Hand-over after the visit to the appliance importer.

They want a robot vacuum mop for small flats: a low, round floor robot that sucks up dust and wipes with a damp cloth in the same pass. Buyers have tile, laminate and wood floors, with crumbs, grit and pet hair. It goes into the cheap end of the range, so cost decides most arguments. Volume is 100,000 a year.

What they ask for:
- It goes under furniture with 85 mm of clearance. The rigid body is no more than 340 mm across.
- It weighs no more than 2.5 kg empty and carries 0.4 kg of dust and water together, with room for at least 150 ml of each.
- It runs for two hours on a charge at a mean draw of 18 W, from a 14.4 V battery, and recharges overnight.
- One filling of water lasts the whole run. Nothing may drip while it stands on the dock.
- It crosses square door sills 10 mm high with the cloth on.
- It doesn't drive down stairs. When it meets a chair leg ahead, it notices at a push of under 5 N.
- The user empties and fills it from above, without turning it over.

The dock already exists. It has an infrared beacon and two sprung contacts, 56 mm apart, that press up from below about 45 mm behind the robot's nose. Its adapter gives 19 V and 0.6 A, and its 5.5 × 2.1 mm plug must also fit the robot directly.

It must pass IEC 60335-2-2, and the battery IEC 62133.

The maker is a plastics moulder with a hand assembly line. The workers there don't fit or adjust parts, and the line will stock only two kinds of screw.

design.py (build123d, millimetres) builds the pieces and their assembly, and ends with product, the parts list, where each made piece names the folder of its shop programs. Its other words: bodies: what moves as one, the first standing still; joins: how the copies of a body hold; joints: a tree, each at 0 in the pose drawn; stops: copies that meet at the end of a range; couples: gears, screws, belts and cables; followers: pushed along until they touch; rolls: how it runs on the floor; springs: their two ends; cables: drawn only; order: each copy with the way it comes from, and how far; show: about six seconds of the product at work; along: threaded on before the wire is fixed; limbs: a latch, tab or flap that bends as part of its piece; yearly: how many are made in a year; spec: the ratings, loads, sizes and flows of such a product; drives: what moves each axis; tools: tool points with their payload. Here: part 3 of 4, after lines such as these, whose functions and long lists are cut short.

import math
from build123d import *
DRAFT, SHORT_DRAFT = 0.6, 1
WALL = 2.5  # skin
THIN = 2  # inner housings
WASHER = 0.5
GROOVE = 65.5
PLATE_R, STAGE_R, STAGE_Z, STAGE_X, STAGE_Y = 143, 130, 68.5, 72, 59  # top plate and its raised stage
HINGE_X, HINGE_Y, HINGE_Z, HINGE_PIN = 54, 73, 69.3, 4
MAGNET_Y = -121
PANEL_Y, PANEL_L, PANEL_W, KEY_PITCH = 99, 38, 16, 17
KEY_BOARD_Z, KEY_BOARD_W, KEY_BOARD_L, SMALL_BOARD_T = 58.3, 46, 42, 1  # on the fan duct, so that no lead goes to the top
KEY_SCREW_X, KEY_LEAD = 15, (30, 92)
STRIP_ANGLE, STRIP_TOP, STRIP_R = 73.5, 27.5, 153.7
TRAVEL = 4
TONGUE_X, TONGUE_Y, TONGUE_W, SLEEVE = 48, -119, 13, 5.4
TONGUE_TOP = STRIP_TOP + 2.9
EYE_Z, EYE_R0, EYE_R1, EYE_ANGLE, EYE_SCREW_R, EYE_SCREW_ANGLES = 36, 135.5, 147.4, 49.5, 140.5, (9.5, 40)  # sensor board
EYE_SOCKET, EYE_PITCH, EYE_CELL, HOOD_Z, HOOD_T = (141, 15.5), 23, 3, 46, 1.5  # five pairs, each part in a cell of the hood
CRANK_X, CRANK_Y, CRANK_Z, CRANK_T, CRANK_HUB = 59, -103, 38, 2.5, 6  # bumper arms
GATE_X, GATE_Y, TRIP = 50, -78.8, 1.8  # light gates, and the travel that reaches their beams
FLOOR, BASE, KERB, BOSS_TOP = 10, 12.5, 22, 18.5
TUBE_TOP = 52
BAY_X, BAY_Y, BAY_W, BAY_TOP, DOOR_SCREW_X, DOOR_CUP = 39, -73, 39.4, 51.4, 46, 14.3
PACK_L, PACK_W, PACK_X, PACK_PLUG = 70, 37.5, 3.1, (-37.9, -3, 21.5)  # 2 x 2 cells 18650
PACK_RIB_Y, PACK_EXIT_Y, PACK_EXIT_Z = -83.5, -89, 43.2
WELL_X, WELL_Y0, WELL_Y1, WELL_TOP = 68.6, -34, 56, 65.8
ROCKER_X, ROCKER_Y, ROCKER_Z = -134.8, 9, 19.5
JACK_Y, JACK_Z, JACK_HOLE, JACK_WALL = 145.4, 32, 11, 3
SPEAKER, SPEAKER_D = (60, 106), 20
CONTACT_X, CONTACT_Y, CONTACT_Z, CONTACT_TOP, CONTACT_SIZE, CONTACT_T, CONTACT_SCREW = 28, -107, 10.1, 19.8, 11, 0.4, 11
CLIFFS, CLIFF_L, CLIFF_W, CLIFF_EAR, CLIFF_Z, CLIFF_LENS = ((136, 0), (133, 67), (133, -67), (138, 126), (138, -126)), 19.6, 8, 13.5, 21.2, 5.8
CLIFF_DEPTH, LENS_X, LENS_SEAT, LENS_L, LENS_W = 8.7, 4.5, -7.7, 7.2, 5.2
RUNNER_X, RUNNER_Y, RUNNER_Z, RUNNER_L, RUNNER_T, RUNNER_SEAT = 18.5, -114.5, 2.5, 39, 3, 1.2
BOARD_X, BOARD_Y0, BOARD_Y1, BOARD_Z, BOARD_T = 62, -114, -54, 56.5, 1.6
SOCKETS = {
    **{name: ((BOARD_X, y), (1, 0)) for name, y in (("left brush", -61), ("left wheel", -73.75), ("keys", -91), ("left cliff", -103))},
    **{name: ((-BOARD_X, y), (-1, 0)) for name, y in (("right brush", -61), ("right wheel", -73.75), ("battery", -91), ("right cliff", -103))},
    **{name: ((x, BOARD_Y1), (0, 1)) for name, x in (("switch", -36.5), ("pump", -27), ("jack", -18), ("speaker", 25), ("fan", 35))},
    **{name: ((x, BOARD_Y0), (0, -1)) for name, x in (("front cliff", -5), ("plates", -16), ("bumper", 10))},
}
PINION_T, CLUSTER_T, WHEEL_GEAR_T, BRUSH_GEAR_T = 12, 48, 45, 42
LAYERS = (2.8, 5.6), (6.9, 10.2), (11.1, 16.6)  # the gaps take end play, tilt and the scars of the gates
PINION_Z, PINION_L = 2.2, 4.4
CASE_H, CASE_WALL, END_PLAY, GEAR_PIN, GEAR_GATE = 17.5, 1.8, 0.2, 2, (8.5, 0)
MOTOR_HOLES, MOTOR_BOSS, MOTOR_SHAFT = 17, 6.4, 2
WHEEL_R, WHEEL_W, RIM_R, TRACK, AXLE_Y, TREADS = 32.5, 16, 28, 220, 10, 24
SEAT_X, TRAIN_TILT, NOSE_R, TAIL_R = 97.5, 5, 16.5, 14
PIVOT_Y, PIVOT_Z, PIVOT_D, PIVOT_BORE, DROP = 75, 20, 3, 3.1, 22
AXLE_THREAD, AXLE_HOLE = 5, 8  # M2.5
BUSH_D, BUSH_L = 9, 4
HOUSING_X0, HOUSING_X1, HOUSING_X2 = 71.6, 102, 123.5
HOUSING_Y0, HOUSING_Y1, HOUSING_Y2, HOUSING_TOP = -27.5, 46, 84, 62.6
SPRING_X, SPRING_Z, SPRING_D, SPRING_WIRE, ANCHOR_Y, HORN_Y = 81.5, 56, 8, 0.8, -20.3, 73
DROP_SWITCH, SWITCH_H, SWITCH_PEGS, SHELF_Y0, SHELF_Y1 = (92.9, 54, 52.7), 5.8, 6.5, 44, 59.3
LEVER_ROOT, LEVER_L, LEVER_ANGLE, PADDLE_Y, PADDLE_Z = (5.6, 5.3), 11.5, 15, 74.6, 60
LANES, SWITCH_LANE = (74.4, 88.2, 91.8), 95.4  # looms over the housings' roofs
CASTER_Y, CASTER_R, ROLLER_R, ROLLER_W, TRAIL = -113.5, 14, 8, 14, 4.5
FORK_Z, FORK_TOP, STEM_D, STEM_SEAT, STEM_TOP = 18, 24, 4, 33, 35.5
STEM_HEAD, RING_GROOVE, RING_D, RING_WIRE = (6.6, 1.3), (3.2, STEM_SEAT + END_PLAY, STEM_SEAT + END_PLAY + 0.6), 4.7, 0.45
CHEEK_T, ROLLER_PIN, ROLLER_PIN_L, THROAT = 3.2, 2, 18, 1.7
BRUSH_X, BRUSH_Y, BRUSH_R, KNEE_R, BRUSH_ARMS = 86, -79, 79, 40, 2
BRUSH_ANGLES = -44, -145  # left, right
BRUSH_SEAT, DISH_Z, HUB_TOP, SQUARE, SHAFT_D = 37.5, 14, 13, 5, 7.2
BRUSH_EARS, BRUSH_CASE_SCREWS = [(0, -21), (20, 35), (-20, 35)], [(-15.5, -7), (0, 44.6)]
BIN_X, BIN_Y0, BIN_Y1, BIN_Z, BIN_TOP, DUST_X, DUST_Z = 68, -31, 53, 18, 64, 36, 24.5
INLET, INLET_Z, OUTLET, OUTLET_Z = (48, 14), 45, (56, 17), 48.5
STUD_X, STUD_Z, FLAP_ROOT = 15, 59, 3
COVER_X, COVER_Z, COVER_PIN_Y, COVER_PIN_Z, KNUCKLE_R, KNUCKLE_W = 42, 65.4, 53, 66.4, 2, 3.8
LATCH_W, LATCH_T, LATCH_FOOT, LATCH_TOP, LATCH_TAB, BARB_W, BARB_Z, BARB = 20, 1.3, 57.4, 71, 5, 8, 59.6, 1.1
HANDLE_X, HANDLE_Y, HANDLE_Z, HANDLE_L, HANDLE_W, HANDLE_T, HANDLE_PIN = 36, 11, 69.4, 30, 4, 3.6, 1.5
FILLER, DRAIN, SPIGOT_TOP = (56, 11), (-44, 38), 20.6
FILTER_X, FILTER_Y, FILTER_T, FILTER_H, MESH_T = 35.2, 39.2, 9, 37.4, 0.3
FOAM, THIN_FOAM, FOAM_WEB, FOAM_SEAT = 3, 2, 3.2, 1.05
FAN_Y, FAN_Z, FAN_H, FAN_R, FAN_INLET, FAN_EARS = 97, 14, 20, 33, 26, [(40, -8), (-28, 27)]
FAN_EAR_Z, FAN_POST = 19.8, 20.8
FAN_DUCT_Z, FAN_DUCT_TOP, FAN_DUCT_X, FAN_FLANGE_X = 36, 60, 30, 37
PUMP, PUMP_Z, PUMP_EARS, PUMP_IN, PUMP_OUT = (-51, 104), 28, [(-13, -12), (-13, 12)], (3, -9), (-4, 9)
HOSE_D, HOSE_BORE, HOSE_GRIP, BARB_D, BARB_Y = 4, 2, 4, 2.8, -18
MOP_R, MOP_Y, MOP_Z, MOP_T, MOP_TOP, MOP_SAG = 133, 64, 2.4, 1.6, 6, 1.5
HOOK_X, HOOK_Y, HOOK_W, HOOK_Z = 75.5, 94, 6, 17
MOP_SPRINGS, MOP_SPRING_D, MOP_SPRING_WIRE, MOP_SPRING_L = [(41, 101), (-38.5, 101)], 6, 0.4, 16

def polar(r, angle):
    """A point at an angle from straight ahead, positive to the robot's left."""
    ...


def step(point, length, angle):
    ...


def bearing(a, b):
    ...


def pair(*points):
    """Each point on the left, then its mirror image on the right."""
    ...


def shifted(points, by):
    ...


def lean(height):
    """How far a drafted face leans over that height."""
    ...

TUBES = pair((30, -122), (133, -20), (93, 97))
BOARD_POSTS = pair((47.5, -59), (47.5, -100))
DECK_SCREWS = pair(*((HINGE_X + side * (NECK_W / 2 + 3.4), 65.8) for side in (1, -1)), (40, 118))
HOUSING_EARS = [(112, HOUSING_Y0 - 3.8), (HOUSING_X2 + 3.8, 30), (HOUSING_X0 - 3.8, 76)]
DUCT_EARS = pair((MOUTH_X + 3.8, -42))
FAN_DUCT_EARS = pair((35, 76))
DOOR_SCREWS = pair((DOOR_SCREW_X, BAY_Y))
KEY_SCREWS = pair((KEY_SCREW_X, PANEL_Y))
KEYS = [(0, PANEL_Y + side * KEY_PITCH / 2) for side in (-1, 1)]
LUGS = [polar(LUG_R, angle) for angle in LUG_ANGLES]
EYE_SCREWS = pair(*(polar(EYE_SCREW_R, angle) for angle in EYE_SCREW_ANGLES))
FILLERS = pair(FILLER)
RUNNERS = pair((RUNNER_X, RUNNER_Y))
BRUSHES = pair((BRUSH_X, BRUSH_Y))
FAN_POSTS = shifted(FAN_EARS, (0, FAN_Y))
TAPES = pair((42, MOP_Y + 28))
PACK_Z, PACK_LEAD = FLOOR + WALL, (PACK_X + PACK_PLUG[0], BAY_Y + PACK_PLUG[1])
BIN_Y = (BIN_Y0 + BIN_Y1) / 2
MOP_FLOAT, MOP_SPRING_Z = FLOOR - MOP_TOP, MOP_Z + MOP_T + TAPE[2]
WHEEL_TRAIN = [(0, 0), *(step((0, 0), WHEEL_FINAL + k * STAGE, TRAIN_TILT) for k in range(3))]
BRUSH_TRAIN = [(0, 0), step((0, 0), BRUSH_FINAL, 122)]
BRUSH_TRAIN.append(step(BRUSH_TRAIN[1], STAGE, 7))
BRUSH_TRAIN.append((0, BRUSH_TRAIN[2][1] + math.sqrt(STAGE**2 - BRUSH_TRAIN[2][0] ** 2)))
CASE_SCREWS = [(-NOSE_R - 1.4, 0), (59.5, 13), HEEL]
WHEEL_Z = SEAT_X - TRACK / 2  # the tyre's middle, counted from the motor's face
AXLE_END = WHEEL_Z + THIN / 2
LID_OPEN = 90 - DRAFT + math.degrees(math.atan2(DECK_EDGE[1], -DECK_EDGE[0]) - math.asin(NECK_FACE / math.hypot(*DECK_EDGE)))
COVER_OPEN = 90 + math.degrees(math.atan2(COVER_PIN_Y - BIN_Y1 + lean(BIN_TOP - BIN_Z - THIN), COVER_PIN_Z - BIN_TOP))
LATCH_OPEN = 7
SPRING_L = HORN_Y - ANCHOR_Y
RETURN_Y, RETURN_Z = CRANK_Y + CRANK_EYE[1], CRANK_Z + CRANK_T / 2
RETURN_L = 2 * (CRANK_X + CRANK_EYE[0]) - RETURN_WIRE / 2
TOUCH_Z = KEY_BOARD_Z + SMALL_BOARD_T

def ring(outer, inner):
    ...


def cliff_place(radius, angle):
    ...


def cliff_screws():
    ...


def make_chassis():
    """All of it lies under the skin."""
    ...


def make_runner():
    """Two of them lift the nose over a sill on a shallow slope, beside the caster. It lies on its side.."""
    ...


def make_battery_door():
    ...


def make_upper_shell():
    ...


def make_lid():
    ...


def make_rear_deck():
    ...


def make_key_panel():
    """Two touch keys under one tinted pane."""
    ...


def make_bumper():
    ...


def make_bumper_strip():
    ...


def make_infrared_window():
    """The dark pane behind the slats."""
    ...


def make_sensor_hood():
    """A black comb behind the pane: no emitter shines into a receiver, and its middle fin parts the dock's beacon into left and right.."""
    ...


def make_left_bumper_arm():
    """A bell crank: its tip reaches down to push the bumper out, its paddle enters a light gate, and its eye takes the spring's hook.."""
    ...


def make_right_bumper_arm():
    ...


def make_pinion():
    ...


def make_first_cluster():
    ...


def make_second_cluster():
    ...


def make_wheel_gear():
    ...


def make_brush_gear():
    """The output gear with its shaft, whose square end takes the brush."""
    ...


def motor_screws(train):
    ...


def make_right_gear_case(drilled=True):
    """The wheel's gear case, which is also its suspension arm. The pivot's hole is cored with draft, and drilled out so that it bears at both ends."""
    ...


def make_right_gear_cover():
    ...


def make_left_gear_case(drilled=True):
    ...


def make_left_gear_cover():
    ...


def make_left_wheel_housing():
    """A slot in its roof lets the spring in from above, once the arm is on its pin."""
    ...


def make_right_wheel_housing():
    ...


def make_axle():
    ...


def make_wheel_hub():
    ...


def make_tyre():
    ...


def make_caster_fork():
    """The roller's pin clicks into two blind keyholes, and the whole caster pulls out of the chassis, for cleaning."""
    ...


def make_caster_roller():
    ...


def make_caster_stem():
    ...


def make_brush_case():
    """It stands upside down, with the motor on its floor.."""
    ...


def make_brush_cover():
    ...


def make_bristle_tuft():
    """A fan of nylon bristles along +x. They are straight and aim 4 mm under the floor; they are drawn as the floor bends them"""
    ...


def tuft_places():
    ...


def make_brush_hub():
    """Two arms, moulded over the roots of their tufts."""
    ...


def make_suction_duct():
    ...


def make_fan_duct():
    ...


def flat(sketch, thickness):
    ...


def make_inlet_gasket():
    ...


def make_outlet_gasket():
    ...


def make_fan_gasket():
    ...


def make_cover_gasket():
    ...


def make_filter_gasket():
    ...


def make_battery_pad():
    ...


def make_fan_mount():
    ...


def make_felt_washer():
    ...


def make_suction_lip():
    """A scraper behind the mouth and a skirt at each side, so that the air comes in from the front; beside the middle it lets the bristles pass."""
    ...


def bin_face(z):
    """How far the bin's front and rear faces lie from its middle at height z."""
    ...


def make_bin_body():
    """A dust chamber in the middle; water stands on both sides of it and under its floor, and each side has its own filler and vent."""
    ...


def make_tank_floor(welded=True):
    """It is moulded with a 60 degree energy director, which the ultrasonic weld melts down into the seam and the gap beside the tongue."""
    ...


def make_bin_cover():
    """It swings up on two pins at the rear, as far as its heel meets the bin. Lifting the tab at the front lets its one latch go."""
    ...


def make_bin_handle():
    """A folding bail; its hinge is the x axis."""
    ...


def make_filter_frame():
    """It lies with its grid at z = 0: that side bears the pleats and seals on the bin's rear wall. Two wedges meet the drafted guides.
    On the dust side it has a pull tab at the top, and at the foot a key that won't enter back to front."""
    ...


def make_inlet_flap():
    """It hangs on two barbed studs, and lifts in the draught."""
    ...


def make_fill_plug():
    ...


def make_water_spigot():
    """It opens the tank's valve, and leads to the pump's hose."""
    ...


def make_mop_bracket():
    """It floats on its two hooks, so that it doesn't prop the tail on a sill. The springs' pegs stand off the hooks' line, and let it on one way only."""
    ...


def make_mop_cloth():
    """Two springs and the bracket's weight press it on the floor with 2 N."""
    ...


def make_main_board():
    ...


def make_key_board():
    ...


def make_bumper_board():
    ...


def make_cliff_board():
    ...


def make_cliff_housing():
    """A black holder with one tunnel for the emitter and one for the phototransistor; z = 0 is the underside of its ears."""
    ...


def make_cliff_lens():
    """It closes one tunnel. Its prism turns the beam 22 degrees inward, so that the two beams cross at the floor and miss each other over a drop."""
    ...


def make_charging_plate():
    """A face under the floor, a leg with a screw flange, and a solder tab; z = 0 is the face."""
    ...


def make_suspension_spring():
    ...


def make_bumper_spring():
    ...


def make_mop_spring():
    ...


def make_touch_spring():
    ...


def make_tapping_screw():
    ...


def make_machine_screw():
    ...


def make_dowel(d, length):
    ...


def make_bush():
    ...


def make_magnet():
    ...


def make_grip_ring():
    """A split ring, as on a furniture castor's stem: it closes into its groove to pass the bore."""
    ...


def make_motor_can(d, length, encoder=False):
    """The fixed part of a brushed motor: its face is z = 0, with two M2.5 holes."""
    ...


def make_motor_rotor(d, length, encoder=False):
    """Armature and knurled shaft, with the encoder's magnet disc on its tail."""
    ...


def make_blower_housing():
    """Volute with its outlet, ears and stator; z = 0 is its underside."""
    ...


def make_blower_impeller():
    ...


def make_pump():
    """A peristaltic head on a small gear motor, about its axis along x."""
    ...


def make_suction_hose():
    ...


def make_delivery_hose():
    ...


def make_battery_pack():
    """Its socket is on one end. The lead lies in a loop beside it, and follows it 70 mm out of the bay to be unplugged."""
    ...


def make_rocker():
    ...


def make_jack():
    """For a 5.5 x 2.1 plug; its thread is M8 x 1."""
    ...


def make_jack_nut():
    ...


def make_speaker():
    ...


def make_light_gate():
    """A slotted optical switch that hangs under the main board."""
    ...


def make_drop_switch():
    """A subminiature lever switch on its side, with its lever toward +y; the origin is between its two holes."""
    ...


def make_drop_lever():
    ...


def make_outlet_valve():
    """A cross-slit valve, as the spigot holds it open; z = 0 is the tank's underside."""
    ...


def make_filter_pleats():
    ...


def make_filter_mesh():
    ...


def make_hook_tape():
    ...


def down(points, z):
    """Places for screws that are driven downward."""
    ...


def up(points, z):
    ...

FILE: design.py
def facing(x, y, z, way):
    """A place whose z runs along +y (way 1) or -y (way -1), with y upward."""
    return Plane((x, y, z), x_dir=(-way, 0, 0), z_dir=(0, way, 0)).location


def along_x(x, y, z, way=1):
    return Plane((x, y, z), x_dir=(0, 1, 0), z_dir=(way, 0, 0)).location


def mesh_turns(train, output_count, output_turn):
    """How far each gear is turned, from the output to the pinion, so that all teeth mesh."""
    turns = [output_turn]
    for k, count in enumerate((output_count, CLUSTER_T, CLUSTER_T)):
        line = bearing(train[k], train[k + 1])
        turns.append(line + 180 + 180 / PINION_T - (turns[-1] - line) * count / PINION_T)
    return turns


def handed(points, side):
    return [(x, -side * y) for x, y in points]


SIDES = 1, -1  # left, right
ARMS = [along_x(side * SEAT_X, AXLE_Y, WHEEL_R, -side) for side in SIDES]
BRUSH_UNITS = [Pos(*centre, BRUSH_SEAT) * Rot(0, 180, 0) for centre in BRUSHES]
DROP_SWITCHES = [Pos(side * DROP_SWITCH[0], DROP_SWITCH[1], DROP_SWITCH[2] + SWITCH_H / 2) * Rot(0, 90 - 90 * side, 0) for side in SIDES]
# The four gear cases, each as (place, gear centres, gear turns): left and right wheel, left and right brush
GEARBOXES = [*((arm, handed(WHEEL_TRAIN, side), mesh_turns(handed(WHEEL_TRAIN, side), WHEEL_GEAR_T, 0)) for arm, side in zip(ARMS, SIDES)),
             *((unit, BRUSH_TRAIN, mesh_turns(BRUSH_TRAIN, BRUSH_GEAR_T, 180 - angle)) for unit, angle in zip(BRUSH_UNITS, BRUSH_ANGLES))]
SIDE_BRUSHES = [Pos(*centre) * Rot(0, 0, angle) for centre, angle in zip(BRUSHES, BRUSH_ANGLES)]
FLAP_Y = BIN_Y - bin_face(BIN_TOP) + 1.8 + lean(BIN_TOP - STUD_Z)
FILTER = Pos(0, FILTER_Y, DUST_Z) * Rot(-DRAFT, 0, 0) * facing(0, FILTER_T, FILTER_H / 2, -1)  # it leans with the bin's wall
WHEEL_MOTOR, BRUSH_MOTOR = (24.4, 30.8), (32, 19.5)  # diameter and length of the 370 and 500 cans


def on_shaft(k, z, boxes=GEARBOXES):
    """Places on the k-th shaft of the gear cases, counted from the output."""
    return [place * Pos(*train[k], z) * Rot(0, 0, turns[k]) for place, train, turns in boxes]


def motor_places(boxes):
    return [place * Pos(*train[3]) * Rot(0, 0, bearing(train[3], motor_screws(train)[0]) + (180 if train[3][1] < 0 else 0)) for place, train, _ in boxes]


def spot(place, *point):
    return [round(v, 4) for v in (place * Pos(*point)).position]


if __name__ == "__main__":
    screw, machine_screw, washer = make_tapping_screw(), make_machine_screw(), flat(ring(7, 3.2), WASHER)
    pinion, first_cluster, second_cluster, wheel_gear, brush_gear = make_pinion(), make_first_cluster(), make_second_cluster(), make_wheel_gear(), make_brush_gear()
    gear_pin, pivot_pin, bush, axle, wheel_hub, tyre = make_dowel(GEAR_PIN, 18), make_dowel(PIVOT_D, 30), make_bush(), make_axle(), make_wheel_hub(), make_tyre()
    wheel_can, wheel_rotor, brush_can, brush_rotor = make_motor_can(*WHEEL_MOTOR, True), make_motor_rotor(*WHEEL_MOTOR, True), make_motor_can(*BRUSH_MOTOR), make_motor_rotor(*BRUSH_MOTOR)
    brush_case, brush_cover, brush_hub, tuft, felt = make_brush_case(), make_brush_cover(), make_brush_hub(), make_bristle_tuft(), make_felt_washer()
    suspension_spring, mop_spring, touch_spring = make_suspension_spring(), make_mop_spring(), make_touch_spring()
    drop_switch, drop_lever, cliff_lens, runner, fill_plug = make_drop_switch(), make_drop_lever(), make_cliff_lens(), make_runner(), make_fill_plug()
    cliff_housing, cliff_board, plate, gate = make_cliff_housing(), make_cliff_board(), make_charging_plate(), make_light_gate()
    magnet, fan_mount, tape, handle_pin = make_magnet(), make_fan_mount(), make_hook_tape(), make_dowel(HANDLE_PIN, 8)
    wheels, brushes, fan, caster = GEARBOXES[:2], GEARBOXES[2:], Pos(0, FAN_Y, FAN_Z), Pos(0, CASTER_Y, 0)
    assembly = Compound(children=[
        Pos() * make_chassis(),  # Chassis-1
        Pos() * make_upper_shell(),  # Upper shell-1
        *[place * screw for place in up(TUBES, TUBE_TOP - THIN)],  # Shell screw
        Pos() * make_lid(),  # Lid-1
        Pos(0, MAGNET_Y, STAGE_Z + 0.1) * magnet,  # Magnet-1
        Pos(0, MAGNET_Y, STAGE_Z - 3.1) * magnet,  # Magnet-2
        Pos() * make_rear_deck(),  # Rear deck-1
        *[place * screw for place in up(DECK_SCREWS, GROOVE - WALL)],  # Deck screw
        Pos(0, PANEL_Y, 0) * make_key_panel(),  # Key panel-1
        Pos(0, PANEL_Y, KEY_BOARD_Z) * make_key_board(),  # Key board-1
        *[place * screw for place in down(KEY_SCREWS, TOUCH_Z)],  # Key board screw
        *[place * touch_spring for place in down(KEYS, TOUCH_Z)],  # Touch spring
        Pos() * make_bumper(),  # Bumper-1
        Pos() * make_bumper_strip(),  # Bumper strip-1
        *[place * screw for place in up(LUGS, STRIP_TOP - THIN)],  # Strip screw
        Pos() * make_infrared_window(),  # Infrared window-1
        Pos(0, 0, EYE_Z) * make_bumper_board(),  # Bumper board-1
        Pos() * make_sensor_hood(),  # Sensor hood-1
        *[place * screw for place in down(EYE_SCREWS, EYE_Z + SMALL_BOARD_T + HOOD_T)],  # Bumper board screw
        Pos(CRANK_X, CRANK_Y, CRANK_Z) * make_left_bumper_arm(),  # Left bumper arm-1
        Pos(-CRANK_X, CRANK_Y, CRANK_Z) * make_right_bumper_arm(),  # Right bumper arm-1
        along_x(-RETURN_L / 2, RETURN_Y, RETURN_Z) * Rot(0, 0, 90) * make_bumper_spring(),  # Bumper spring-1
        *[place * washer for place in down(pair((TONGUE_X, TONGUE_Y)), TONGUE_TOP) + down(pair((CRANK_X, CRANK_Y)), CRANK_Z + CRANK_HUB + 0.3) + down(FAN_POSTS, FAN_POST)],  # Washer
        *[place * screw for place in down(pair((TONGUE_X, TONGUE_Y)), TONGUE_TOP + WASHER) + down(pair((CRANK_X, CRANK_Y)), CRANK_Z + CRANK_HUB + 0.3 + WASHER)],  # Post screw
        Pos() * make_left_wheel_housing(),  # Left wheel housing-1
        Pos() * make_right_wheel_housing(),  # Right wheel housing-1

        *[place * screw for place in down(pair(*HOUSING_EARS), BOSS_TOP + THIN)],  # Housing screw
        *[along_x(side * (HOUSING_X0 + 0.2), PIVOT_Y, PIVOT_Z, side) * pivot_pin for side in SIDES],  # Pivot pin
        *[facing(side * SPRING_X, ANCHOR_Y, SPRING_Z, 1) * Rot(0, 0, 90) * suspension_spring for side in SIDES],  # Suspension spring
        *[place * drop_switch for place in DROP_SWITCHES],  # Drop switch
        *[place * drop_lever for place in DROP_SWITCHES],  # Drop switch lever
        ARMS[0] * make_left_gear_case(),  # Left gear case-1
        ARMS[1] * make_right_gear_case(),  # Right gear case-1
        ARMS[0] * make_left_gear_cover(),  # Left gear cover-1
        ARMS[1] * make_right_gear_cover(),  # Right gear cover-1
        *[arm * place * screw for arm, side in zip(ARMS, SIDES) for place in down(handed(CASE_SCREWS, side), CASE_H + THIN)],  # Gear cover screw
        *[arm * Pos(0, 0, z) * bush for arm in ARMS for z in (THIN - BUSH_L, CASE_H - 0.3)],  # Bush
        *[place * wheel_can for place in motor_places(wheels)],  # Wheel motor
        *[place * wheel_rotor for place in on_shaft(3, 0, wheels)],  # Wheel motor rotor
        *[place * brush_can for place in motor_places(brushes)],  # Brush motor
        *[place * brush_rotor for place in on_shaft(3, 0, brushes)],  # Brush motor rotor
        *[box * place * machine_screw for box, train, _ in GEARBOXES for place in down(motor_screws(train), THIN)],  # Motor screw, nylon patch
        *[place * pinion for place in on_shaft(3, PINION_Z)],  # Pinion
        *[place * first_cluster for place in on_shaft(2, LAYERS[0][0])],  # First cluster gear
        *[place * second_cluster for place in on_shaft(1, LAYERS[1][0])],  # Second cluster gear
        *[box * Pos(*centre, 1) * gear_pin for box, train, _ in GEARBOXES for centre in train[1:3]],  # Gear pin
        *[place * wheel_gear for place in on_shaft(0, 0, wheels)],  # Wheel gear
        *[place * axle for place in on_shaft(0, 0, wheels)],  # Axle
        *[place * wheel_hub for place in on_shaft(0, WHEEL_Z, wheels)],  # Wheel hub
        *[place * tyre for place in on_shaft(0, WHEEL_Z, wheels)],  # Tyre
        *[place * Rot(180, 0, 0) * machine_screw for place in on_shaft(0, AXLE_END - THIN, wheels)],  # Wheel screw, nylon patch
        *[unit * brush_case for unit in BRUSH_UNITS],  # Brush case
        *[unit * brush_cover for unit in BRUSH_UNITS],  # Brush cover
        *[unit * place * screw for unit in BRUSH_UNITS for place in down(BRUSH_CASE_SCREWS, CASE_H + THIN)],  # Brush cover screw
        *[place * screw for centre in BRUSHES for place in down(shifted(BRUSH_EARS, centre), BRUSH_SEAT - CASE_H + THIN)],  # Brush case screw
        *[place * brush_gear for place in on_shaft(0, 0, brushes)],  # Brush gear
        *[place * felt for place in down(BRUSHES, HUB_TOP)],  # Felt washer
        *[place * brush_hub for place in SIDE_BRUSHES],  # Brush hub
        *[place * turn * tuft for place in SIDE_BRUSHES for turn in tuft_places()],  # Bristle tuft
        *[place * screw for place in up(BRUSHES, HUB_TOP - SQUARE - THIN)],  # Brush screw
        caster * make_caster_fork(),  # Caster fork-1
        caster * make_caster_stem(),  # Caster stem-1
        caster * along_x(0, TRAIL, ROLLER_R) * make_caster_roller(),  # Caster roller-1
        caster * along_x(-ROLLER_PIN_L / 2, TRAIL, ROLLER_R) * make_dowel(ROLLER_PIN, ROLLER_PIN_L),  # Caster pin-1
        caster * Pos(0, 0, RING_GROOVE[1] + RING_WIRE / 2) * make_grip_ring(),  # Grip ring-1
        *[along_x(x - RUNNER_T / 2, y, 0) * runner for x, y in RUNNERS],  # Runner
        Pos() * make_suction_duct(),  # Suction duct-1
        Pos() * make_suction_lip(),  # Suction lip-1
        facing(0, WELL_Y0 + FOAM_SEAT, INLET_Z, 1) * make_inlet_gasket(),  # Inlet gasket-1
        *[place * screw for place in down(DUCT_EARS, BOSS_TOP + THIN) + down(FAN_DUCT_EARS, FAN_DUCT_Z + THIN)],  # Duct screw
        Pos() * make_fan_duct(),  # Fan duct-1
        facing(0, WELL_Y1 - FOAM_SEAT, OUTLET_Z, -1) * make_outlet_gasket(),  # Outlet gasket-1
        Pos(0, FAN_Y, FAN_DUCT_Z - FOAM) * make_fan_gasket(),  # Fan gasket-1
        fan * make_blower_housing(),  # Blower-1
        fan * make_blower_impeller(),  # Blower impeller-1
        *[place * fan_mount for place in down(FAN_POSTS, BOSS_TOP)],  # Fan mount
        *[place * screw for place in down(FAN_POSTS, FAN_POST + WASHER)],  # Fan screw
        Pos() * make_bin_body(),  # Bin body-1
        Pos() * make_tank_floor(),  # Tank floor-1
        Pos() * make_bin_cover(),  # Bin cover-1
        Pos(0, BIN_Y, COVER_Z - THIN_FOAM) * make_cover_gasket(),  # Cover gasket-1
        Pos(0, HANDLE_Y, HANDLE_Z) * make_bin_handle(),  # Bin handle-1
        *[along_x(side * HANDLE_X, HANDLE_Y, HANDLE_Z, -side) * handle_pin for side in SIDES],  # Handle pin
        *[along_x(side * (COVER_X + KNUCKLE_W + 0.2), COVER_PIN_Y, COVER_PIN_Z, -side) * handle_pin for side in SIDES],  # Cover pin
        FILTER * make_filter_frame(),  # Filter frame-1
        FILTER * Pos(0, 0, -FOAM) * make_filter_gasket(),  # Filter gasket-1
        FILTER * Pos(0, 0, FILTER_T - MESH_T) * make_filter_mesh(),  # Filter mesh-1
        FILTER * make_filter_pleats(),  # Filter pleats-1
        facing(0, FLAP_Y, STUD_Z, -1) * Rot(DRAFT, 0, 0) * make_inlet_flap(),  # Inlet flap-1
        *[place * fill_plug for place in down(FILLERS, BIN_TOP)],  # Fill plug
        Pos(*DRAIN, BIN_Z) * make_outlet_valve(),  # Outlet valve-1
        Pos(*DRAIN, 0) * make_water_spigot(),  # Water spigot-1
        Pos(*PUMP, PUMP_Z) * make_pump(),  # Pump-1
        *[place * screw for place in down(shifted(PUMP_EARS, PUMP), BOSS_TOP + THIN)],  # Pump screw
        Pos() * make_suction_hose(),  # Suction hose-1
        Pos() * make_delivery_hose(),  # Delivery hose-1
        Pos() * make_mop_bracket(),  # Mop bracket-1
        *[place * tape for place in down(TAPES, MOP_Z)],  # Hook tape
        Pos() * make_mop_cloth(),  # Mop cloth-1
        *[place * mop_spring for place in down(MOP_SPRINGS, MOP_SPRING_Z)],  # Mop spring
        Pos(PACK_X, BAY_Y, PACK_Z) * make_battery_pack(),  # Battery-1
        Pos(PACK_X, BAY_Y, BAY_TOP - THIN_FOAM) * make_battery_pad(),  # Battery pad-1
        Pos(0, BAY_Y, 0) * make_battery_door(),  # Battery door-1
        *[place * screw for place in up(DOOR_SCREWS, DOOR_CUP - THIN)],  # Door screw
        Pos(0, 0, BOARD_Z) * make_main_board(),  # Main board-1
        *[place * gate for place in down(pair((GATE_X, GATE_Y)), BOARD_Z)],  # Light gate
        *[place * screw for place in down(BOARD_POSTS, BOARD_Z + BOARD_T)],  # Main board screw
        *[cliff_place(*cliff) * Pos(0, 0, CLIFF_Z) * cliff_housing for cliff in CLIFFS],  # Cliff housing
        *[cliff_place(*cliff) * Rot(0, 0, turn) * Pos(LENS_X, 0, CLIFF_Z + LENS_SEAT) * cliff_lens for cliff in CLIFFS for turn in (0, 180)],  # Cliff lens
        *[cliff_place(*cliff) * Pos(0, 0, CLIFF_Z + 1.5 + SMALL_BOARD_T) * Rot(180, 0, 0) * cliff_board for cliff in CLIFFS],  # Cliff board
        *[place * screw for place in down(cliff_screws(), CLIFF_Z + 1.5 + SMALL_BOARD_T)],  # Cliff screw
        *[Pos(side * CONTACT_X, CONTACT_Y, CONTACT_Z) * Rot(0, 0, 90 - 90 * side) * plate for side in SIDES],  # Charging plate
        *[place * screw for place in down(pair((CONTACT_X + CONTACT_SCREW, CONTACT_Y)), CONTACT_TOP + CONTACT_T)],  # Plate screw
        Pos(ROCKER_X, ROCKER_Y, ROCKER_Z) * Rot(180, 0, 90) * make_rocker(),  # Power switch-1
        facing(0, JACK_Y, JACK_Z, 1) * make_jack(),  # Charging jack-1
        facing(0, JACK_Y - JACK_WALL, JACK_Z, -1) * make_jack_nut(),  # Jack nut-1
        Pos(*SPEAKER, BASE) * make_speaker(),  # Speaker-1
    ])


# The product


def copies(name, *numbers):
    return [f"{name}-{number}" for number in numbers]


def run(name, count, group=0):
    """The group-th run of that many copies."""
    return copies(name, *range(group * count + 1, (group + 1) * count + 1))


def made(name, material, finish, **more):
    return {name: {"folder": name.lower().replace(" ", "_"), "material": material, "finish": finish, **more}}


def put(names, way=None, travel=40, **more):
    return {"put": [names] if isinstance(names, str) else names, **({"from": way, "travel": travel} if way else {}), **more}


def hinge(name, on, at, axis, **more):
    return {"name": name, "type": "hinge", "on": on, "moves": more.pop("moves", name), "at": list(at), "axis": axis, **more}


def motor_threads():
    return [{"male": False, "d": 2.5, "pitch": 0.45, "from": [x, y, 0], "to": [x, y, -3.8]} for x, y in pair((MOTOR_HOLES / 2, 0))]


UP, DOWN, X, FRONT, REAR = [0, 0, 1], [0, 0, -1], [1, 0, 0], [0, -1, 0], [0, 1, 0]
GREY, BLACK, IVORY, SMOKE = "#45413d plastic", "#1e1e1e plastic", "#ece8dc plastic", "#141414 plastic"
HANDS = "left", "right"
BOXES = [f"{hand} {kind}" for kind in ("wheel", "brush") for hand in HANDS]
CARRIERS = "left arm", "right arm", "chassis", "chassis"
OUTPUT_GEARS = run("Wheel gear", 2) + run("Brush gear", 2)
MOTORS, ROTORS = run("Wheel motor", 2) + run("Brush motor", 2), run("Wheel motor rotor", 2) + run("Brush motor rotor", 2)
MOTOR_SCREW, WHEEL_SCREW = "Motor screw, nylon patch", "Wheel screw, nylon patch"  # they shake, and thread lock would crack the ABS
WHEEL_MOTOR_NAME = "DC motor 370, 14.4 V 6 W, 5300 rpm, knurled shaft, with Hall encoder and suppression capacitors"
BRUSH_MOTOR_NAME = "DC motor 500, 14.4 V 2 W, 8400 rpm, knurled shaft, with suppression capacitors"
BLOWER_NAME = "centrifugal blower with brushless motor, 14.4 V 18 W, 15000 rpm, with ball bearings, driver and Hall tacho"
DROP_SWITCH_NAME = "subminiature lever microswitch D2F-01FL, 30 V 0.1 A"

pieces = {
    **made("Chassis", "ABS", BLACK), **made("Battery door", "ABS", BLACK), **made("Runner", "ABS", BLACK),
    **made("Upper shell", "ABS", GREY), **made("Lid", "ABS", GREY), **made("Rear deck", "ABS", GREY), **made("Key panel", "PC", SMOKE),
    **made("Bumper", "ABS", GREY), **made("Bumper strip", "ABS", "#3a3835 plastic"), **made("Infrared window", "PC", SMOKE), **made("Sensor hood", "ABS", BLACK),
    **made("Left bumper arm", "acetal (POM)", BLACK), **made("Right bumper arm", "acetal (POM)", BLACK),  # black, so that their paddles stop infrared
    **made("Left wheel housing", "ABS", BLACK), **made("Right wheel housing", "ABS", BLACK),
    **made("Left gear case", "ABS", BLACK), **made("Right gear case", "ABS", BLACK), **made("Left gear cover", "ABS", BLACK), **made("Right gear cover", "ABS", BLACK),
    **made("Pinion", "brass C360", "brass"), **made("First cluster gear", "acetal (POM)", IVORY), **made("Second cluster gear", "PA6", IVORY),
    **made("Wheel gear", "acetal (POM)", IVORY), **made("Brush gear", "acetal (POM)", IVORY),
    **made("Axle", "stainless steel 303", "stainless steel", threads=[{"male": False, "d": 2.5, "pitch": 0.45, "from": [0, 0, AXLE_END], "to": [0, 0, AXLE_END + AXLE_THREAD]}]),
    **made("Wheel hub", "ABS", BLACK), **made("Tyre", "rubber NR", "dark grey rubber"),
    **made("Caster fork", "acetal (POM)", BLACK), **made("Caster roller", "PA6", IVORY), **made("Caster stem", "cold-heading steel C10C", "zinc steel"),
    **made("Brush case", "ABS", BLACK), **made("Brush cover", "ABS", BLACK), **made("Brush hub", "TPU", "#3c3c3c plastic"), **made("Felt washer", "felt", "grey felt"),
    **made("Suction duct", "ABS", BLACK), **made("Suction lip", "rubber EPDM", "black rubber"), **made("Fan duct", "ABS", BLACK), **made("Fan mount", "rubber EPDM", "black rubber"),
    **made("Inlet gasket", "foam", "dark grey foam"), **made("Outlet gasket", "foam", "dark grey foam"), **made("Fan gasket", "foam", "dark grey foam"), **made("Cover gasket", "foam", "dark grey foam"),
    **made("Filter gasket", "foam", "dark grey foam"), **made("Battery pad", "foam", "dark grey foam"),
    **made("Bin body", "PC", "clear"), **made("Tank floor", "PC", "clear", set=True), **made("Bin cover", "ABS", "clear"), **made("Bin handle", "ABS", "#8a8a8a plastic"),
    **made("Filter frame", "ABS", "#8a8a8a plastic"), **made("Inlet flap", "silicone", "grey rubber"), **made("Fill plug", "silicone", "grey rubber"), **made("Water spigot", "ABS", IVORY),
    **made("Mop bracket", "ABS", BLACK), **made("Mop cloth", "fabric", "grey fabric"),
    **made("Main board", "FR4", "green"), **made("Key board", "FR4", "green"), **made("Bumper board", "FR4", "green"), **made("Cliff board", "FR4", "green"),
    **made("Cliff housing", "ABS", BLACK), **made("Cliff lens", "PC", "clear"), **made("Charging plate", "phosphor bronze", "nickel"),
    **made("Suspension spring", "spring steel", "nickel"), **made("Bumper spring", "spring steel", "nickel"), **made("Touch spring", "spring steel", "nickel"), **made("Mop spring", "stainless steel 304", "stainless steel"),
    **{f"{use} screw": {"bought": "TAPPING 2.6x8"} for use in ("Shell", "Deck", "Key board", "Strip", "Bumper board", "Post", "Housing", "Gear cover", "Brush cover", "Brush case", "Brush",
                                                               "Duct", "Fan", "Pump", "Door", "Main board", "Cliff", "Plate")},
    MOTOR_SCREW: {"bought": "ISO7045 M2.5x5"}, WHEEL_SCREW: {"bought": "ISO7045 M2.5x5"}, "Washer": {"bought": "ISO7089 M3"},
    "Gear pin": {"bought": "ISO2338 2x18"}, "Pivot pin": {"bought": "ISO2338 3x30"},
    "Caster pin": {"bought": "parallel pin 2 x 18, stainless", "material": "stainless steel 303", "finish": "stainless steel", "grams": 0.4},
    "Grip ring": {"bought": "spring wire clip for a 4 mm castor stem, wire 0.45", "material": "stainless spring steel 301", "finish": "stainless steel", "grams": 0.014, "flexible": True},
    **{f"{use} pin": {"bought": "half-length grooved pin ISO 8745, 1.5 x 8", "material": "stainless steel 303", "finish": "stainless steel", "grams": 0.1} for use in ("Handle", "Cover")},
    "Drop switch": {"bought": DROP_SWITCH_NAME, "finish": BLACK, "grams": 0.5}, "Drop switch lever": {"bought": DROP_SWITCH_NAME, "finish": "stainless steel", "grams": 0.1},
    "Magnet": {"bought": "MAGNET 6x3"},
    "Power switch": {"bought": "SWITCH rocker"}, "Charging jack": {"bought": "JACK 5.5x2.1"}, "Jack nut": {"bought": "ISO4035 M8x1"},
    "Bush": {"bought": "oiled sintered bronze bush 6 x 9 x 4", "material": "sintered bronze", "finish": "bronze", "grams": 0.9},
    "Wheel motor": {"bought": WHEEL_MOTOR_NAME, "finish": "zinc steel", "grams": 40, "threads": motor_threads()},
    "Wheel motor rotor": {"bought": WHEEL_MOTOR_NAME, "finish": "copper", "grams": 18},
    "Brush motor": {"bought": BRUSH_MOTOR_NAME, "finish": "zinc steel", "grams": 31, "threads": motor_threads()},
    "Brush motor rotor": {"bought": BRUSH_MOTOR_NAME, "finish": "copper", "grams": 14},
    "Blower": {"bought": BLOWER_NAME, "finish": BLACK, "grams": 90}, "Blower impeller": {"bought": BLOWER_NAME, "finish": IVORY, "grams": 30},
    "Pump": {"bought": "peristaltic pump 14.4 V 2 W, 4 ml/min, for hose 2 x 4", "finish": IVORY, "grams": 35},
    **{f"{use} hose": {"bought": "silicone hose 2 x 4", "material": "silicone", "finish": "white rubber", "tube": HOSE_D, "grams": 0.5} for use in ("Suction", "Delivery")},
    "Battery": {"bought": "lithium-ion battery pack 4S 18650, 14.4 V 3.2 Ah, with protection board and thermistor", "finish": "#1d3fb0 plastic", "grams": 208},
    "Speaker": {"bought": "speaker 20 mm, 32 ohm 0.5 W", "finish": BLACK, "grams": 3},
    "Light gate": {"bought": "slotted optical switch ITR9608, 5 mm gap", "finish": BLACK, "grams": 1},
    "Bristle tuft": {"bought": "tuft of nylon bristles 0.15 x 45", "material": "PA6", "finish": "#6a6a6a plastic", "grams": 0.3, "flexible": True},
    "Outlet valve": {"bought": "silicone cross-slit valve 7 mm", "material": "silicone", "finish": "white rubber", "grams": 0.2},
    "Filter pleats": {"bought": "pleated HEPA filter paper, porous, 66 x 33 x 7", "material": "card", "finish": "white", "grams": 3},
    "Filter mesh": {"bought": "nylon filter mesh, porous, 66 x 33", "material": "fabric", "finish": "grey fabric", "grams": 0.3},
    "Hook tape": {"bought": "hook-and-loop tape 50 x 25, both halves", "material": "fabric", "finish": "black fabric", "grams": 0.6},
}

bodies = {
    "chassis": ["Chassis-1"],
    "lid": ["Lid-1", "Magnet-1"],
    "bumper": ["Bumper-1", "Bumper strip-1", "Infrared window-1", "Bumper board-1", "Sensor hood-1", *run("Strip screw", 5), *run("Bumper board screw", 4)],
    "caster": ["Caster fork-1", "Caster stem-1", "Caster pin-1", "Grip ring-1"],
    "caster roller": ["Caster roller-1"],
    "fan": ["Blower impeller-1"],
    "bin": [f"{name}-1" for name in ("Bin body", "Tank floor", "Filter frame", "Filter gasket", "Filter mesh", "Filter pleats", "Inlet flap", "Outlet valve")] + run("Fill plug", 2),
    "bin cover": ["Bin cover-1", "Cover gasket-1", *run("Handle pin", 2), *run("Cover pin", 2)],
    "mop": ["Mop bracket-1", "Mop cloth-1", *run("Hook tape", 2)],
    "bin handle": ["Bin handle-1"],
}
joins = [
    ["Magnet-1", "Lid-1", "glue"], ["Magnet-2", "Upper shell-1", "glue"], ["Infrared window-1", "Bumper-1", "glue"],
    ["Caster stem-1", "Caster fork-1", "press"], ["Caster pin-1", "Caster fork-1", "snap"], ["Grip ring-1", "Caster stem-1", "snap"],
    ["Suction lip-1", "Suction duct-1", "glue"], ["Inlet gasket-1", "Suction duct-1", "glue"], ["Outlet gasket-1", "Fan duct-1", "glue"], ["Fan gasket-1", "Fan duct-1", "glue"],
    ["Cover gasket-1", "Bin cover-1", "glue"], ["Tank floor-1", "Bin body-1", "weld"],  # ultrasonic
    ["Filter mesh-1", "Filter frame-1", "glue"], ["Filter pleats-1", "Filter frame-1", "glue"], ["Filter gasket-1", "Filter frame-1", "glue"], ["Battery pad-1", "Chassis-1", "glue"],
    ["Inlet flap-1", "Bin body-1", "snap"], ["Outlet valve-1", "Tank floor-1", "snap"], ["Water spigot-1", "Chassis-1", "glue"], ["Speaker-1", "Chassis-1", "glue"],
    *([f"Cliff lens-{k + 1}", f"Cliff housing-{k // 2 + 1}", "glue"] for k in range(2 * len(CLIFFS))),
    ["Power switch-1", "Chassis-1", "press"],  # it snaps in by sprung claws of its own, which aren't drawn
    ["Suction hose-1", "Water spigot-1", "press"], ["Suction hose-1", "Pump-1", "press"], ["Delivery hose-1", "Pump-1", "press"], ["Delivery hose-1", "Chassis-1", "press"],  # stretched on
]
joints = [
    hinge("lid", "chassis", (0, HINGE_Y, HINGE_Z), [-1, 0, 0], range=[0, round(LID_OPEN, 1)], holds_by="hand"),
    {"name": "bin", "type": "slide", "on": "chassis", "moves": "bin", "at": [0, BIN_Y, BIN_Z], "axis": UP, "range": [0, 60], "comes_out": True, "lifts_off": True, "after": {"lid": 90}},
    hinge("bin cover", "bin", (0, COVER_PIN_Y, COVER_PIN_Z), [-1, 0, 0], range=[0, round(COVER_OPEN, 1)], holds_by=["Bin cover-1", "Bin body-1"], after={"lid": 90, "bin": 60, "bin latch": LATCH_OPEN}),
    hinge("bin handle", "bin cover", (0, HANDLE_Y, HANDLE_Z), [-1, 0, 0], range=[0, 180], after={"lid": 90}),
    # A firm pull takes the mop off over the ramps of its hooks, for washing
    {"name": "mop", "type": "slide", "on": "chassis", "moves": "mop", "at": [0, HOOK_Y, FLOOR], "axis": UP, "range": [-MOP_SAG, MOP_FLOAT], "lifted": True},
    {"name": "bumper", "type": "slide", "on": "chassis", "moves": "bumper", "at": [0, TONGUE_Y, STRIP_TOP], "axis": REAR, "range": [0, TRAVEL]},
    hinge("caster", "chassis", (0, CASTER_Y, FORK_TOP), UP),
    hinge("caster roller", "caster", (0, CASTER_Y + TRAIL, ROLLER_R), X),
    hinge("fan", "chassis", (0, FAN_Y, FAN_Z), UP),
]
stops = [
    {"joint": "lid", "at": 0, "between": ["Lid-1", "Upper shell-1"]}, {"joint": "lid", "at": round(LID_OPEN, 1), "between": ["Lid-1", "Rear deck-1"]},
    {"joint": "bin", "at": 0, "between": ["Tank floor-1", "Chassis-1"]},
    {"joint": "bin cover", "at": round(COVER_OPEN, 1), "between": ["Bin cover-1", "Bin body-1"]},
    {"joint": "mop", "at": -MOP_SAG, "between": ["left mop hook", "Chassis-1"]}, {"joint": "mop", "at": MOP_FLOAT, "between": ["Mop bracket-1", "Chassis-1"]},
    *({"joint": "bin handle", "at": end, "between": ["Bin handle-1", "Bin cover-1"]} for end in (0, 180)),
    *({"joint": "bumper", "at": end, "between": ["Bumper-1", "Chassis-1"]} for end in (0, TRAVEL)),
]
drives = [{"joint": "fan", "by": ["Blower-1", "Blower impeller-1"], "rated": 0.008, "peak": 0.016, "speed": 90000}]
springs = [{"copy": "Bumper spring-1", "from": ["right bumper arm", [-RETURN_L / 2, RETURN_Y, RETURN_Z]], "to": ["left bumper arm", [RETURN_L / 2, RETURN_Y, RETURN_Z]]},
           *({"copy": f"Mop spring-{n}", "from": ["mop", [*point, MOP_SPRING_Z]], "to": ["chassis", [*point, MOP_SPRING_Z + MOP_SPRING_L]]} for n, point in enumerate(MOP_SPRINGS, 1))]
limbs = [
    {"name": "inlet flap", "of": "Inlet flap-1", "box": [[-INLET[0], -INLET_Z, -1], [INLET[0], -FLAP_ROOT, 1]], "at": [0, FLAP_Y, STUD_Z - FLAP_ROOT], "axis": X, "range": [0, 60]},
    {"name": "bin latch", "of": "Bin cover-1", "box": [[-LATCH_W, BIN_Y0 - 10, LATCH_FOOT - 1], [LATCH_W, BIN_Y - bin_face(BARB_Z) - 0.24, LATCH_TOP - LATCH_T - 0.6]],
     "at": [0, BIN_Y - bin_face(BARB_Z) - 2, LATCH_TOP - LATCH_T / 2], "axis": [-1, 0, 0], "range": [0, LATCH_OPEN]},
    *({"name": f"{hand} mop hook", "of": "Mop bracket-1", "box": [[side * HOOK_X - 2, HOOK_Y - HOOK_W, MOP_Z + MOP_T + 0.2], [side * HOOK_X + 2, HOOK_Y + HOOK_W, KERB]],
       "at": [side * (HOOK_X - 0.8), HOOK_Y, MOP_Z + MOP_T + 0.2], "axis": [0, -side, 0], "range": [0, 3.5]} for hand, side in zip(HANDS, SIDES)),
]
couples, followers = [], []

for k, (hand, side) in enumerate(zip(HANDS, SIDES)):
    n, name, arm, crank = k + 1, hand.capitalize(), f"{hand} arm", f"{hand} bumper arm"
    case, cover, housing = f"{name} gear case-1", f"{name} gear cover-1", f"{name} wheel housing-1"
    outer_bush, inner_bush = run("Bush", 2, k)
    bodies[arm] = [case, cover, outer_bush, inner_bush, MOTORS[k], *run("Gear cover screw", 3, k), *run(MOTOR_SCREW, 2, k), *run("Gear pin", 2, k)]
    bodies[f"{hand} wheel"] = [f"{piece}-{n}" for piece in ("Wheel gear", "Axle", "Wheel hub", "Tyre", WHEEL_SCREW)]
    bodies[f"{hand} brush"] = [f"Brush gear-{n}", f"Brush hub-{n}", f"Brush screw-{n}", *run("Bristle tuft", BRUSH_ARMS, k)]
    bodies[crank] = [f"{name} bumper arm-1"]
    bodies[f"{hand} drop switch"] = [f"Drop switch lever-{n}"]
    joins += [[outer_bush, case, "press"], [inner_bush, cover, "press"], [f"Pivot pin-{n}", housing, "press"], [f"Axle-{n}", f"Wheel gear-{n}", "press"], [f"Tyre-{n}", f"Wheel hub-{n}", "press"],
              *([pin, case, "press"] for pin in run("Gear pin", 2, k)), *([pin, f"Brush case-{n}", "press"] for pin in run("Gear pin", 2, k + 2)),
              *([tuft, f"Brush hub-{n}", "overmould"] for tuft in run("Bristle tuft", BRUSH_ARMS, k)), [f"Felt washer-{n}", f"Brush cover-{n}", "glue"],
              [f"Light gate-{n}", "Main board-1", "solder"], [f"Touch spring-{n}", "Key board-1", "solder"], [f"Handle pin-{n}", "Bin cover-1", "press"], [f"Cover pin-{n}", "Bin cover-1", "press"],
              [f"Fill plug-{n}", "Bin body-1", "snap"], [f"Drop switch-{n}", housing, "press"], [f"Runner-{n}", "Chassis-1", "glue"],
              [f"Hook tape-{n}", "Mop bracket-1", "glue"], [f"Hook tape-{n}", "Mop cloth-1", "sew"]]  # its hook half is glued and its loop half sewn, and the cloth peels off between them
    joints += [hinge(f"{hand} suspension", "chassis", (side * SPRING_X, PIVOT_Y, PIVOT_Z), X, moves=arm, range=[0, DROP], lifted=True),
               hinge(f"{hand} drop switch", "chassis", spot(DROP_SWITCHES[k], *LEVER_ROOT, 0), [0, 0, side], range=[0, LEVER_ANGLE]),
               hinge(crank, "chassis", (side * CRANK_X, CRANK_Y, CRANK_Z), [0, 0, side], range=[0, 10])]  # the bumper's own stops end its travel
    stops += [{"joint": f"{hand} suspension", "at": 0, "between": [case, housing]}, {"joint": f"{hand} suspension", "at": DROP, "between": [case, "Chassis-1"]}]
    followers += [{"joint": crank, "between": [f"{name} bumper arm-1", "Bumper-1"], "toward": -1}, {"joint": f"{hand} drop switch", "between": [f"Drop switch lever-{n}", case], "toward": -1}]
    springs.append({"copy": f"Suspension spring-{n}", "from": ["chassis", [side * SPRING_X, ANCHOR_Y, SPRING_Z]], "to": [arm, [side * SPRING_X, ANCHOR_Y + SPRING_L, SPRING_Z]]})
    drives += [{"joint": f"{hand} wheel", "by": [MOTORS[k], ROTORS[k]], "rated": 0.12, "peak": 0.5, "speed": 530},
               {"joint": f"{hand} brush", "by": [MOTORS[k + 2], ROTORS[k + 2]], "rated": 0.03, "peak": 0.15, "speed": 900}]

# Each gear case: three spur stages from the output back to the motor
for k, (box, carrier, (place, train, _)) in enumerate(zip(BOXES, CARRIERS, GEARBOXES)):
    shafts = [box, f"{box} second gear", f"{box} first gear", f"{box} motor"]
    gears = [OUTPUT_GEARS[k], f"Second cluster gear-{k + 1}", f"First cluster gear-{k + 1}", f"Pinion-{k + 1}"]
    counts = (WHEEL_GEAR_T if k < 2 else BRUSH_GEAR_T), CLUSTER_T, CLUSTER_T
    bodies.update({shafts[1]: [gears[1]], shafts[2]: [gears[2]], shafts[3]: [gears[3], ROTORS[k]]})
    joins.append([gears[3], ROTORS[k], "press"])
    joints += [hinge(shaft, carrier, spot(place, *centre, 0), X if k < 2 else UP) for shaft, centre in zip(shafts, train)]
    couples += [{"follows": shafts[i + 1], "drive": shafts[i], "ratio": -counts[i] / PINION_T, "between": [gears[i + 1], gears[i]]} for i in range(3)]


def gear_train(k, inside):
    """Motor, pinion, pins and clusters go into the k-th gear case, which opens toward inside."""
    return [put([MOTORS[k], ROTORS[k]], [-v for v in inside], 15), put(run(MOTOR_SCREW, 2, k), inside, 25), put(f"Pinion-{k + 1}", inside, 25), put(run("Gear pin", 2, k), inside, 25),
            put(f"First cluster gear-{k + 1}", inside, 25), put(f"Second cluster gear-{k + 1}", inside, 25)]


def group(name, *steps):
    return {"group": name, "steps": list(steps)}


def wheel_module(k):
    n, hand, inward, outward = k + 1, HANDS[k], [-SIDES[k], 0, 0], [SIDES[k], 0, 0]
    name, (outer_bush, inner_bush) = hand.capitalize(), run("Bush", 2, k)
    return [
        group(f"{hand} axle", put(f"Axle-{n}"), put(f"Wheel gear-{n}", inward, 25)),
        group(f"{hand} cover", put(f"{name} gear cover-1"), put(inner_bush, outward, 15)),
        group(f"{hand} wheel", put(f"Wheel hub-{n}"), put(f"Tyre-{n}", outward, 20)),
        group(f"{hand} arm", put(f"{name} gear case-1"), put(outer_bush, inward, 30), *gear_train(k, inward), put(f"@{hand} axle", inward), put(f"@{hand} cover", inward, 15),
              put(run("Gear cover screw", 3, k), inward, 15), put(f"@{hand} wheel", outward), put(f"{WHEEL_SCREW}-{n}", outward, 15)),
        group(f"{hand} wheel module", put(f"{name} wheel housing-1"), put([f"Drop switch-{n}", f"Drop switch lever-{n}"], UP, 20), put(f"@{hand} arm", DOWN, 60), put(f"Pivot pin-{n}", outward, 35),
              put(f"Suspension spring-{n}", UP, 20)),
        put(f"@{hand} wheel module", UP, 70),
    ]


def brush_drive(k):
    n, hand = k + 1, HANDS[k]
    return [
        group(f"{hand} brush drive", put(f"Brush case-{n}"), *gear_train(k + 2, DOWN), put(f"Brush gear-{n}", DOWN, 20), put(f"Brush cover-{n}", DOWN, 20), put(run("Brush cover screw", 2, k), DOWN, 15)),
        put(f"@{hand} brush drive", UP, 60), put(run("Brush case screw", 3, k), UP, 50),
    ]


def side_brush(k):
    n, hand = k + 1, HANDS[k]
    return [group(f"{hand} side brush", put(run("Bristle tuft", BRUSH_ARMS, k)), put(f"Brush hub-{n}", UP, 15)), put(f"Felt washer-{n}", DOWN, 15), put(f"@{hand} side brush", DOWN, 15), put(f"Brush screw-{n}", DOWN, 15)]


order = [
    put("Chassis-1"),
    group("caster roller", put("Caster roller-1"), put("Caster pin-1", X, 25)),
    group("caster", put("Caster fork-1"), put("Caster stem-1", DOWN, 35), put("Grip ring-1", UP, 10), put("@caster roller", DOWN, 20)), put("@caster", DOWN), put(run("Runner", 2), DOWN, 10),
    put(run("Charging plate", 2), UP, 60), put(run("Plate screw", 2), UP, 50),
    put(run("Cliff housing", 5), UP, 50), put(run("Cliff lens", 10), UP, 50), put(run("Cliff board", 5), UP, 50), put(run("Cliff screw", 10), UP, 50),
    put("Power switch-1", DOWN, 30), put("Charging jack-1", UP, 20), put("Jack nut-1", FRONT, 20), put("Speaker-1", UP, 60), put("Water spigot-1", UP, 60),
    *brush_drive(0), *brush_drive(1), *wheel_module(0), *wheel_module(1), put(run("Housing screw", 6), UP, 60),
    group("suction duct", put("Suction duct-1"), put("Inlet gasket-1", REAR, 10)), put("@suction duct", UP, 70), put("Suction lip-1", DOWN, 15),
    put(run("Fan mount", 2), UP, 50), put(["Blower-1", "Blower impeller-1"], UP, 60), put(copies("Washer", 5, 6), UP, 50), put(run("Fan screw", 2), UP, 50),
    group("fan duct", put("Fan duct-1"), put("Outlet gasket-1", FRONT, 10), put("Fan gasket-1", DOWN, 10)), put("@fan duct", UP), put(run("Duct screw", 4), UP, 60),
    put("Key board-1", UP, 15), put(run("Key board screw", 2), UP, 15), put(run("Touch spring", 2), UP, 15),
    put("Pump-1", UP, 60), put(run("Pump screw", 2), UP, 50), put("Suction hose-1", in_place="threaded"), put("Delivery hose-1", UP, 50),
    group("eyes", put("Bumper board-1"), put("Sensor hood-1", UP, 15)),
    group("bumper", put("Bumper-1"), put("Infrared window-1", REAR, 60), put("Bumper strip-1", DOWN, 15), put(run("Strip screw", 5), DOWN, 20), put("@eyes", REAR, 60), put(run("Bumper board screw", 4), UP)),
    put("@bumper", UP, 60), put(["Left bumper arm-1", "Right bumper arm-1"], UP, 45), put(run("Washer", 4), UP, 45), put(run("Post screw", 4), UP, 50), put("Bumper spring-1", UP),
    group("main board", put("Main board-1"), put(run("Light gate", 2), DOWN, 10)), put("@main board", UP, 30), put(run("Main board screw", 4), UP, 25),
    group("filter", put("Filter frame-1"), put("Filter pleats-1", FRONT, 15), put("Filter mesh-1", FRONT, 15), put("Filter gasket-1", REAR, 15)),

    group("bin cover", put("Bin cover-1"), put("Cover gasket-1", DOWN, 20), put("Bin handle-1", UP, 10), put("Handle pin-1", X, 25), put("Handle pin-2", [-1, 0, 0], 25)),
    group("bin", put("Bin body-1"), put("Tank floor-1", DOWN, 10), put("Outlet valve-1", DOWN, 10), put("Inlet flap-1", path=[[0, 5, 0], [0, 0, 30]]), put("@filter", UP, 45), put(run("Fill plug", 2), UP, 10),
          put("@bin cover", UP, 20), put("Cover pin-1", X, 25), put("Cover pin-2", [-1, 0, 0], 25)),
    put("@bin", UP, 60),
    group("lid", put("Lid-1"), put("Magnet-1", DOWN, 10)),
    group("top", put("Upper shell-1"), put("Magnet-2", UP, 10), put("@lid", UP, 25), put("Key panel-1", UP, 15), put("Rear deck-1", UP, 15), put(run("Deck screw", 6), DOWN, 60)),
    put("@top", UP, 60), put(run("Shell screw", 6), DOWN, 60),
    put("Battery pad-1", DOWN, 50), put("Battery-1", DOWN, 50), put("Battery door-1", DOWN, 15), put(run("Door screw", 2), DOWN, 20),
    *side_brush(0), *side_brush(1),
    group("mop", put("Mop bracket-1"), put(run("Hook tape", 2), DOWN, 10), put("Mop cloth-1", DOWN, 10), put(run("Mop spring", 2), UP, 10)), put("@mop", DOWN, 20),
]

# Supply
#   Battery rail: the pack gives 14.4 V, 2.5 A through a 3 A fuse and the rocker, which cuts it off from every drive; the fan has a 2 A fuse, and each brush and the pump a 0.2 A resettable one
#   3.3 V, 0.5 A: an AP63203 converter, fed through diodes by the battery rail or the adapter, feeds controller, radio, gyro, sensors, keys and speaker
#   Charging: the dock's adapter gives 19 V, 0.6 A through the plates or the jack, each behind its own diode, and a 1 A fuse; a BQ24650 charges at 0.59 A up to 16.8 V, tapers and ends by itself
# Drivers and inputs, all on the main board, each reached by the lead of its name
#   Wheel motors: a DRV8870 each, limited to 0.4 A (0.5 N m at the wheel); their Hall encoders and drop switches go to the controller by the same plug
#   Brush motors and pump: an AO3400A and a diode each, 0.1 A (0.3 A stalled); a shunt under each brush lets the controller stop it at 0.2 A; speaker: the same switch, from 3.3 V
#   Fan: its own driver, 1.25 A from the battery rail, with speed input and tacho
#   Cliff and bumper boards: emitters pulsed by an AO3400A; the light gates are soldered to the main board
#   Key board: two touch outputs and two lamps, and it passes on the emitter pulse and the two signals of the rear cliff boards; pack: its thermistor goes to the charger
SOCKET_Z, ROOF_Z = BOARD_Z + BOARD_T + 2.4, (HOUSING_TOP + STAGE_Z - WALL) / 2
OUTER_X, OUTER_Z, RISER_Y = HOUSING_X2 + 3.2, 58.5, HOUSING_Y2 + 5.5  # looms pass beside the wheel housings, or rise behind them and run over their roofs
LOOP_Y, LOOP_Z = BAY_Y + 15.5, (PACK_Z + 3.5, BAY_TOP - 3.6)  # the pack's lead, coiled beside it
CORES = "red", "black", "white", "yellow", "green", "blue", "orange", "brown", "grey", "purple"


def loom(d, colours, *corners, moving=None):
    """Cores that lie round each other within d, in straight runs bent at a little over three diameters. With moving, the first end is fast to that body, and the first bend hangs free."""
    corners = [Vector(corner) for corner in corners]
    ways = [(b - a).normalized() for a, b in zip(corners, corners[1:])]
    sections = [Plane(corners[0], z_dir=ways[0])]
    for corner, onto, off in zip(corners[1:], ways, ways[1:]):
        bend, across = onto.get_angle(off), sections[-1].x_dir
        tangent = 3.1 * d * math.tan(math.radians(bend) / 2)
        sections += [Plane(corner - onto * tangent, across, onto), Plane(corner + off * tangent, across.rotate(Axis((0, 0, 0), onto.cross(off)), bend), off)]
    sections.append(Plane(corners[-1], sections[-1].x_dir, ways[-1]))
    if moving:
        del sections[1:3]
    core = d / (1 + 1 / math.sin(math.pi / len(colours))) if colours[1:] else d
    carriers = [moving or "chassis", *["chassis"] * len(sections)]
    return [{"d": math.floor(20 * core + 0.01) / 20, "finish": f"{colour} rubber",
             "through": [[body, spot(section.location, *step((0, 0), (d - core) / 2, 360 * k / len(colours)), 0), [round(v, 3) for v in section.z_dir]] for body, section in zip(carriers, sections)]}
            for k, colour in enumerate(colours)]


def plug(name, lead_in, z=SOCKET_Z, pin=0):
    """The last corner of a lead, that far in front of its socket, and its end in the socket's mouth."""
    (x, y), (u, v) = SOCKETS[name]
    x, y = x + pin * abs(v), y + pin * abs(u)
    return (x + lead_in * u, y + lead_in * v, z), (x - 1.5 * u, y - 1.5 * v, SOCKET_Z)


def over_roof(x, end_y, foot_z):
    return (x, RISER_Y, foot_z), (x, RISER_Y, ROOF_Z), (x, end_y, ROOF_Z)


def drop_lead(k, pin, colour):
    """From an outer tag of the drop switch, up through the roof and along it to the wheel's plug."""
    side = SIDES[k]
    x, y, z = spot(DROP_SWITCHES[k], 5.08 * pin, -5, 0)
    lane, rise = side * (SWITCH_LANE + 0.6 * pin), SHELF_Y0 + 1.5
    return loom(1, [colour], (x, y, z), (x, rise, z), (x, rise, ROOF_Z + 1.1), (lane, rise - 7, ROOF_Z), (lane, HOUSING_Y0 - 3, ROOF_Z), (side * (103 + pin), -42, ROOF_Z - 1.5),
                *plug(f"{HANDS[k]} wheel", 41 + pin, ROOF_Z - 1.5, 5 * side - pin))


# Each lead ends in a keyed plug in its socket; the plugs are left off
cables = [
    *loom(2.8, CORES[:3], (*PACK_LEAD, PACK_Z + PACK_PLUG[2]), *((PACK_LEAD[0], y, z) for y, z in ((PACK_LEAD[1], LOOP_Z[1]), (LOOP_Y, LOOP_Z[1]), (LOOP_Y, LOOP_Z[0]), (PACK_EXIT_Y, LOOP_Z[0]), (PACK_EXIT_Y, PACK_EXIT_Z))),
          (-BOARD_X - 16, PACK_EXIT_Y, PACK_EXIT_Z), *plug("battery", 16)),
    *loom(2.4, CORES[:4], (FAN_R + 1.5, FAN_Y + 6, FAN_Z + 13), *over_roof(LANES[1], BOARD_Y1 + 9, FAN_Z + 13), *plug("fan", 9)),
    *loom(2, CORES[:2], (*SPEAKER, BASE + 5), (*SPEAKER, 34), *over_roof(LANES[0], BOARD_Y1 + 13, 40), *plug("speaker", 13)),
    *loom(2.2, CORES[:9], (KEY_BOARD_W / 2, KEY_LEAD[1], TOUCH_Z + 1.5), (*KEY_LEAD, TOUCH_Z + 1.5), (55, RISER_Y - 1, 48), *over_roof(LANES[2], SOCKETS["keys"][0][1], 48), *plug("keys", 8)),
    *loom(2, CORES[:2], (PUMP[0] - 30, PUMP[1], PUMP_Z), (PUMP[0] - 37, PUMP[1], PUMP_Z), (PUMP[0] - 37, PUMP[1], 40), (-82, 96, 46), *over_roof(-LANES[1], BOARD_Y1 + 11, 52), *plug("pump", 11)),
    *loom(2.2, CORES[:2], (-3.25, JACK_Y - 11, JACK_Z), (-30, JACK_Y - 11, JACK_Z), (-62, 114, 48), *over_roof(-LANES[0], BOARD_Y1 + 14, 48), *plug("jack", 14)),
    *loom(2, CORES[:4], (*polar(*CLIFFS[0]), CLIFF_Z + 6.8), (*polar(*CLIFFS[0]), 34.3), (SOCKETS["front cliff"][0][0], BOARD_Y0 - 9, 34.3), *plug("front cliff", 9)),
    *loom(2.6, CORES, (*polar(*EYE_SOCKET), EYE_Z + 5.3), (*polar(*EYE_SOCKET), 54), *plug("bumper", 18), moving="bumper"),
]
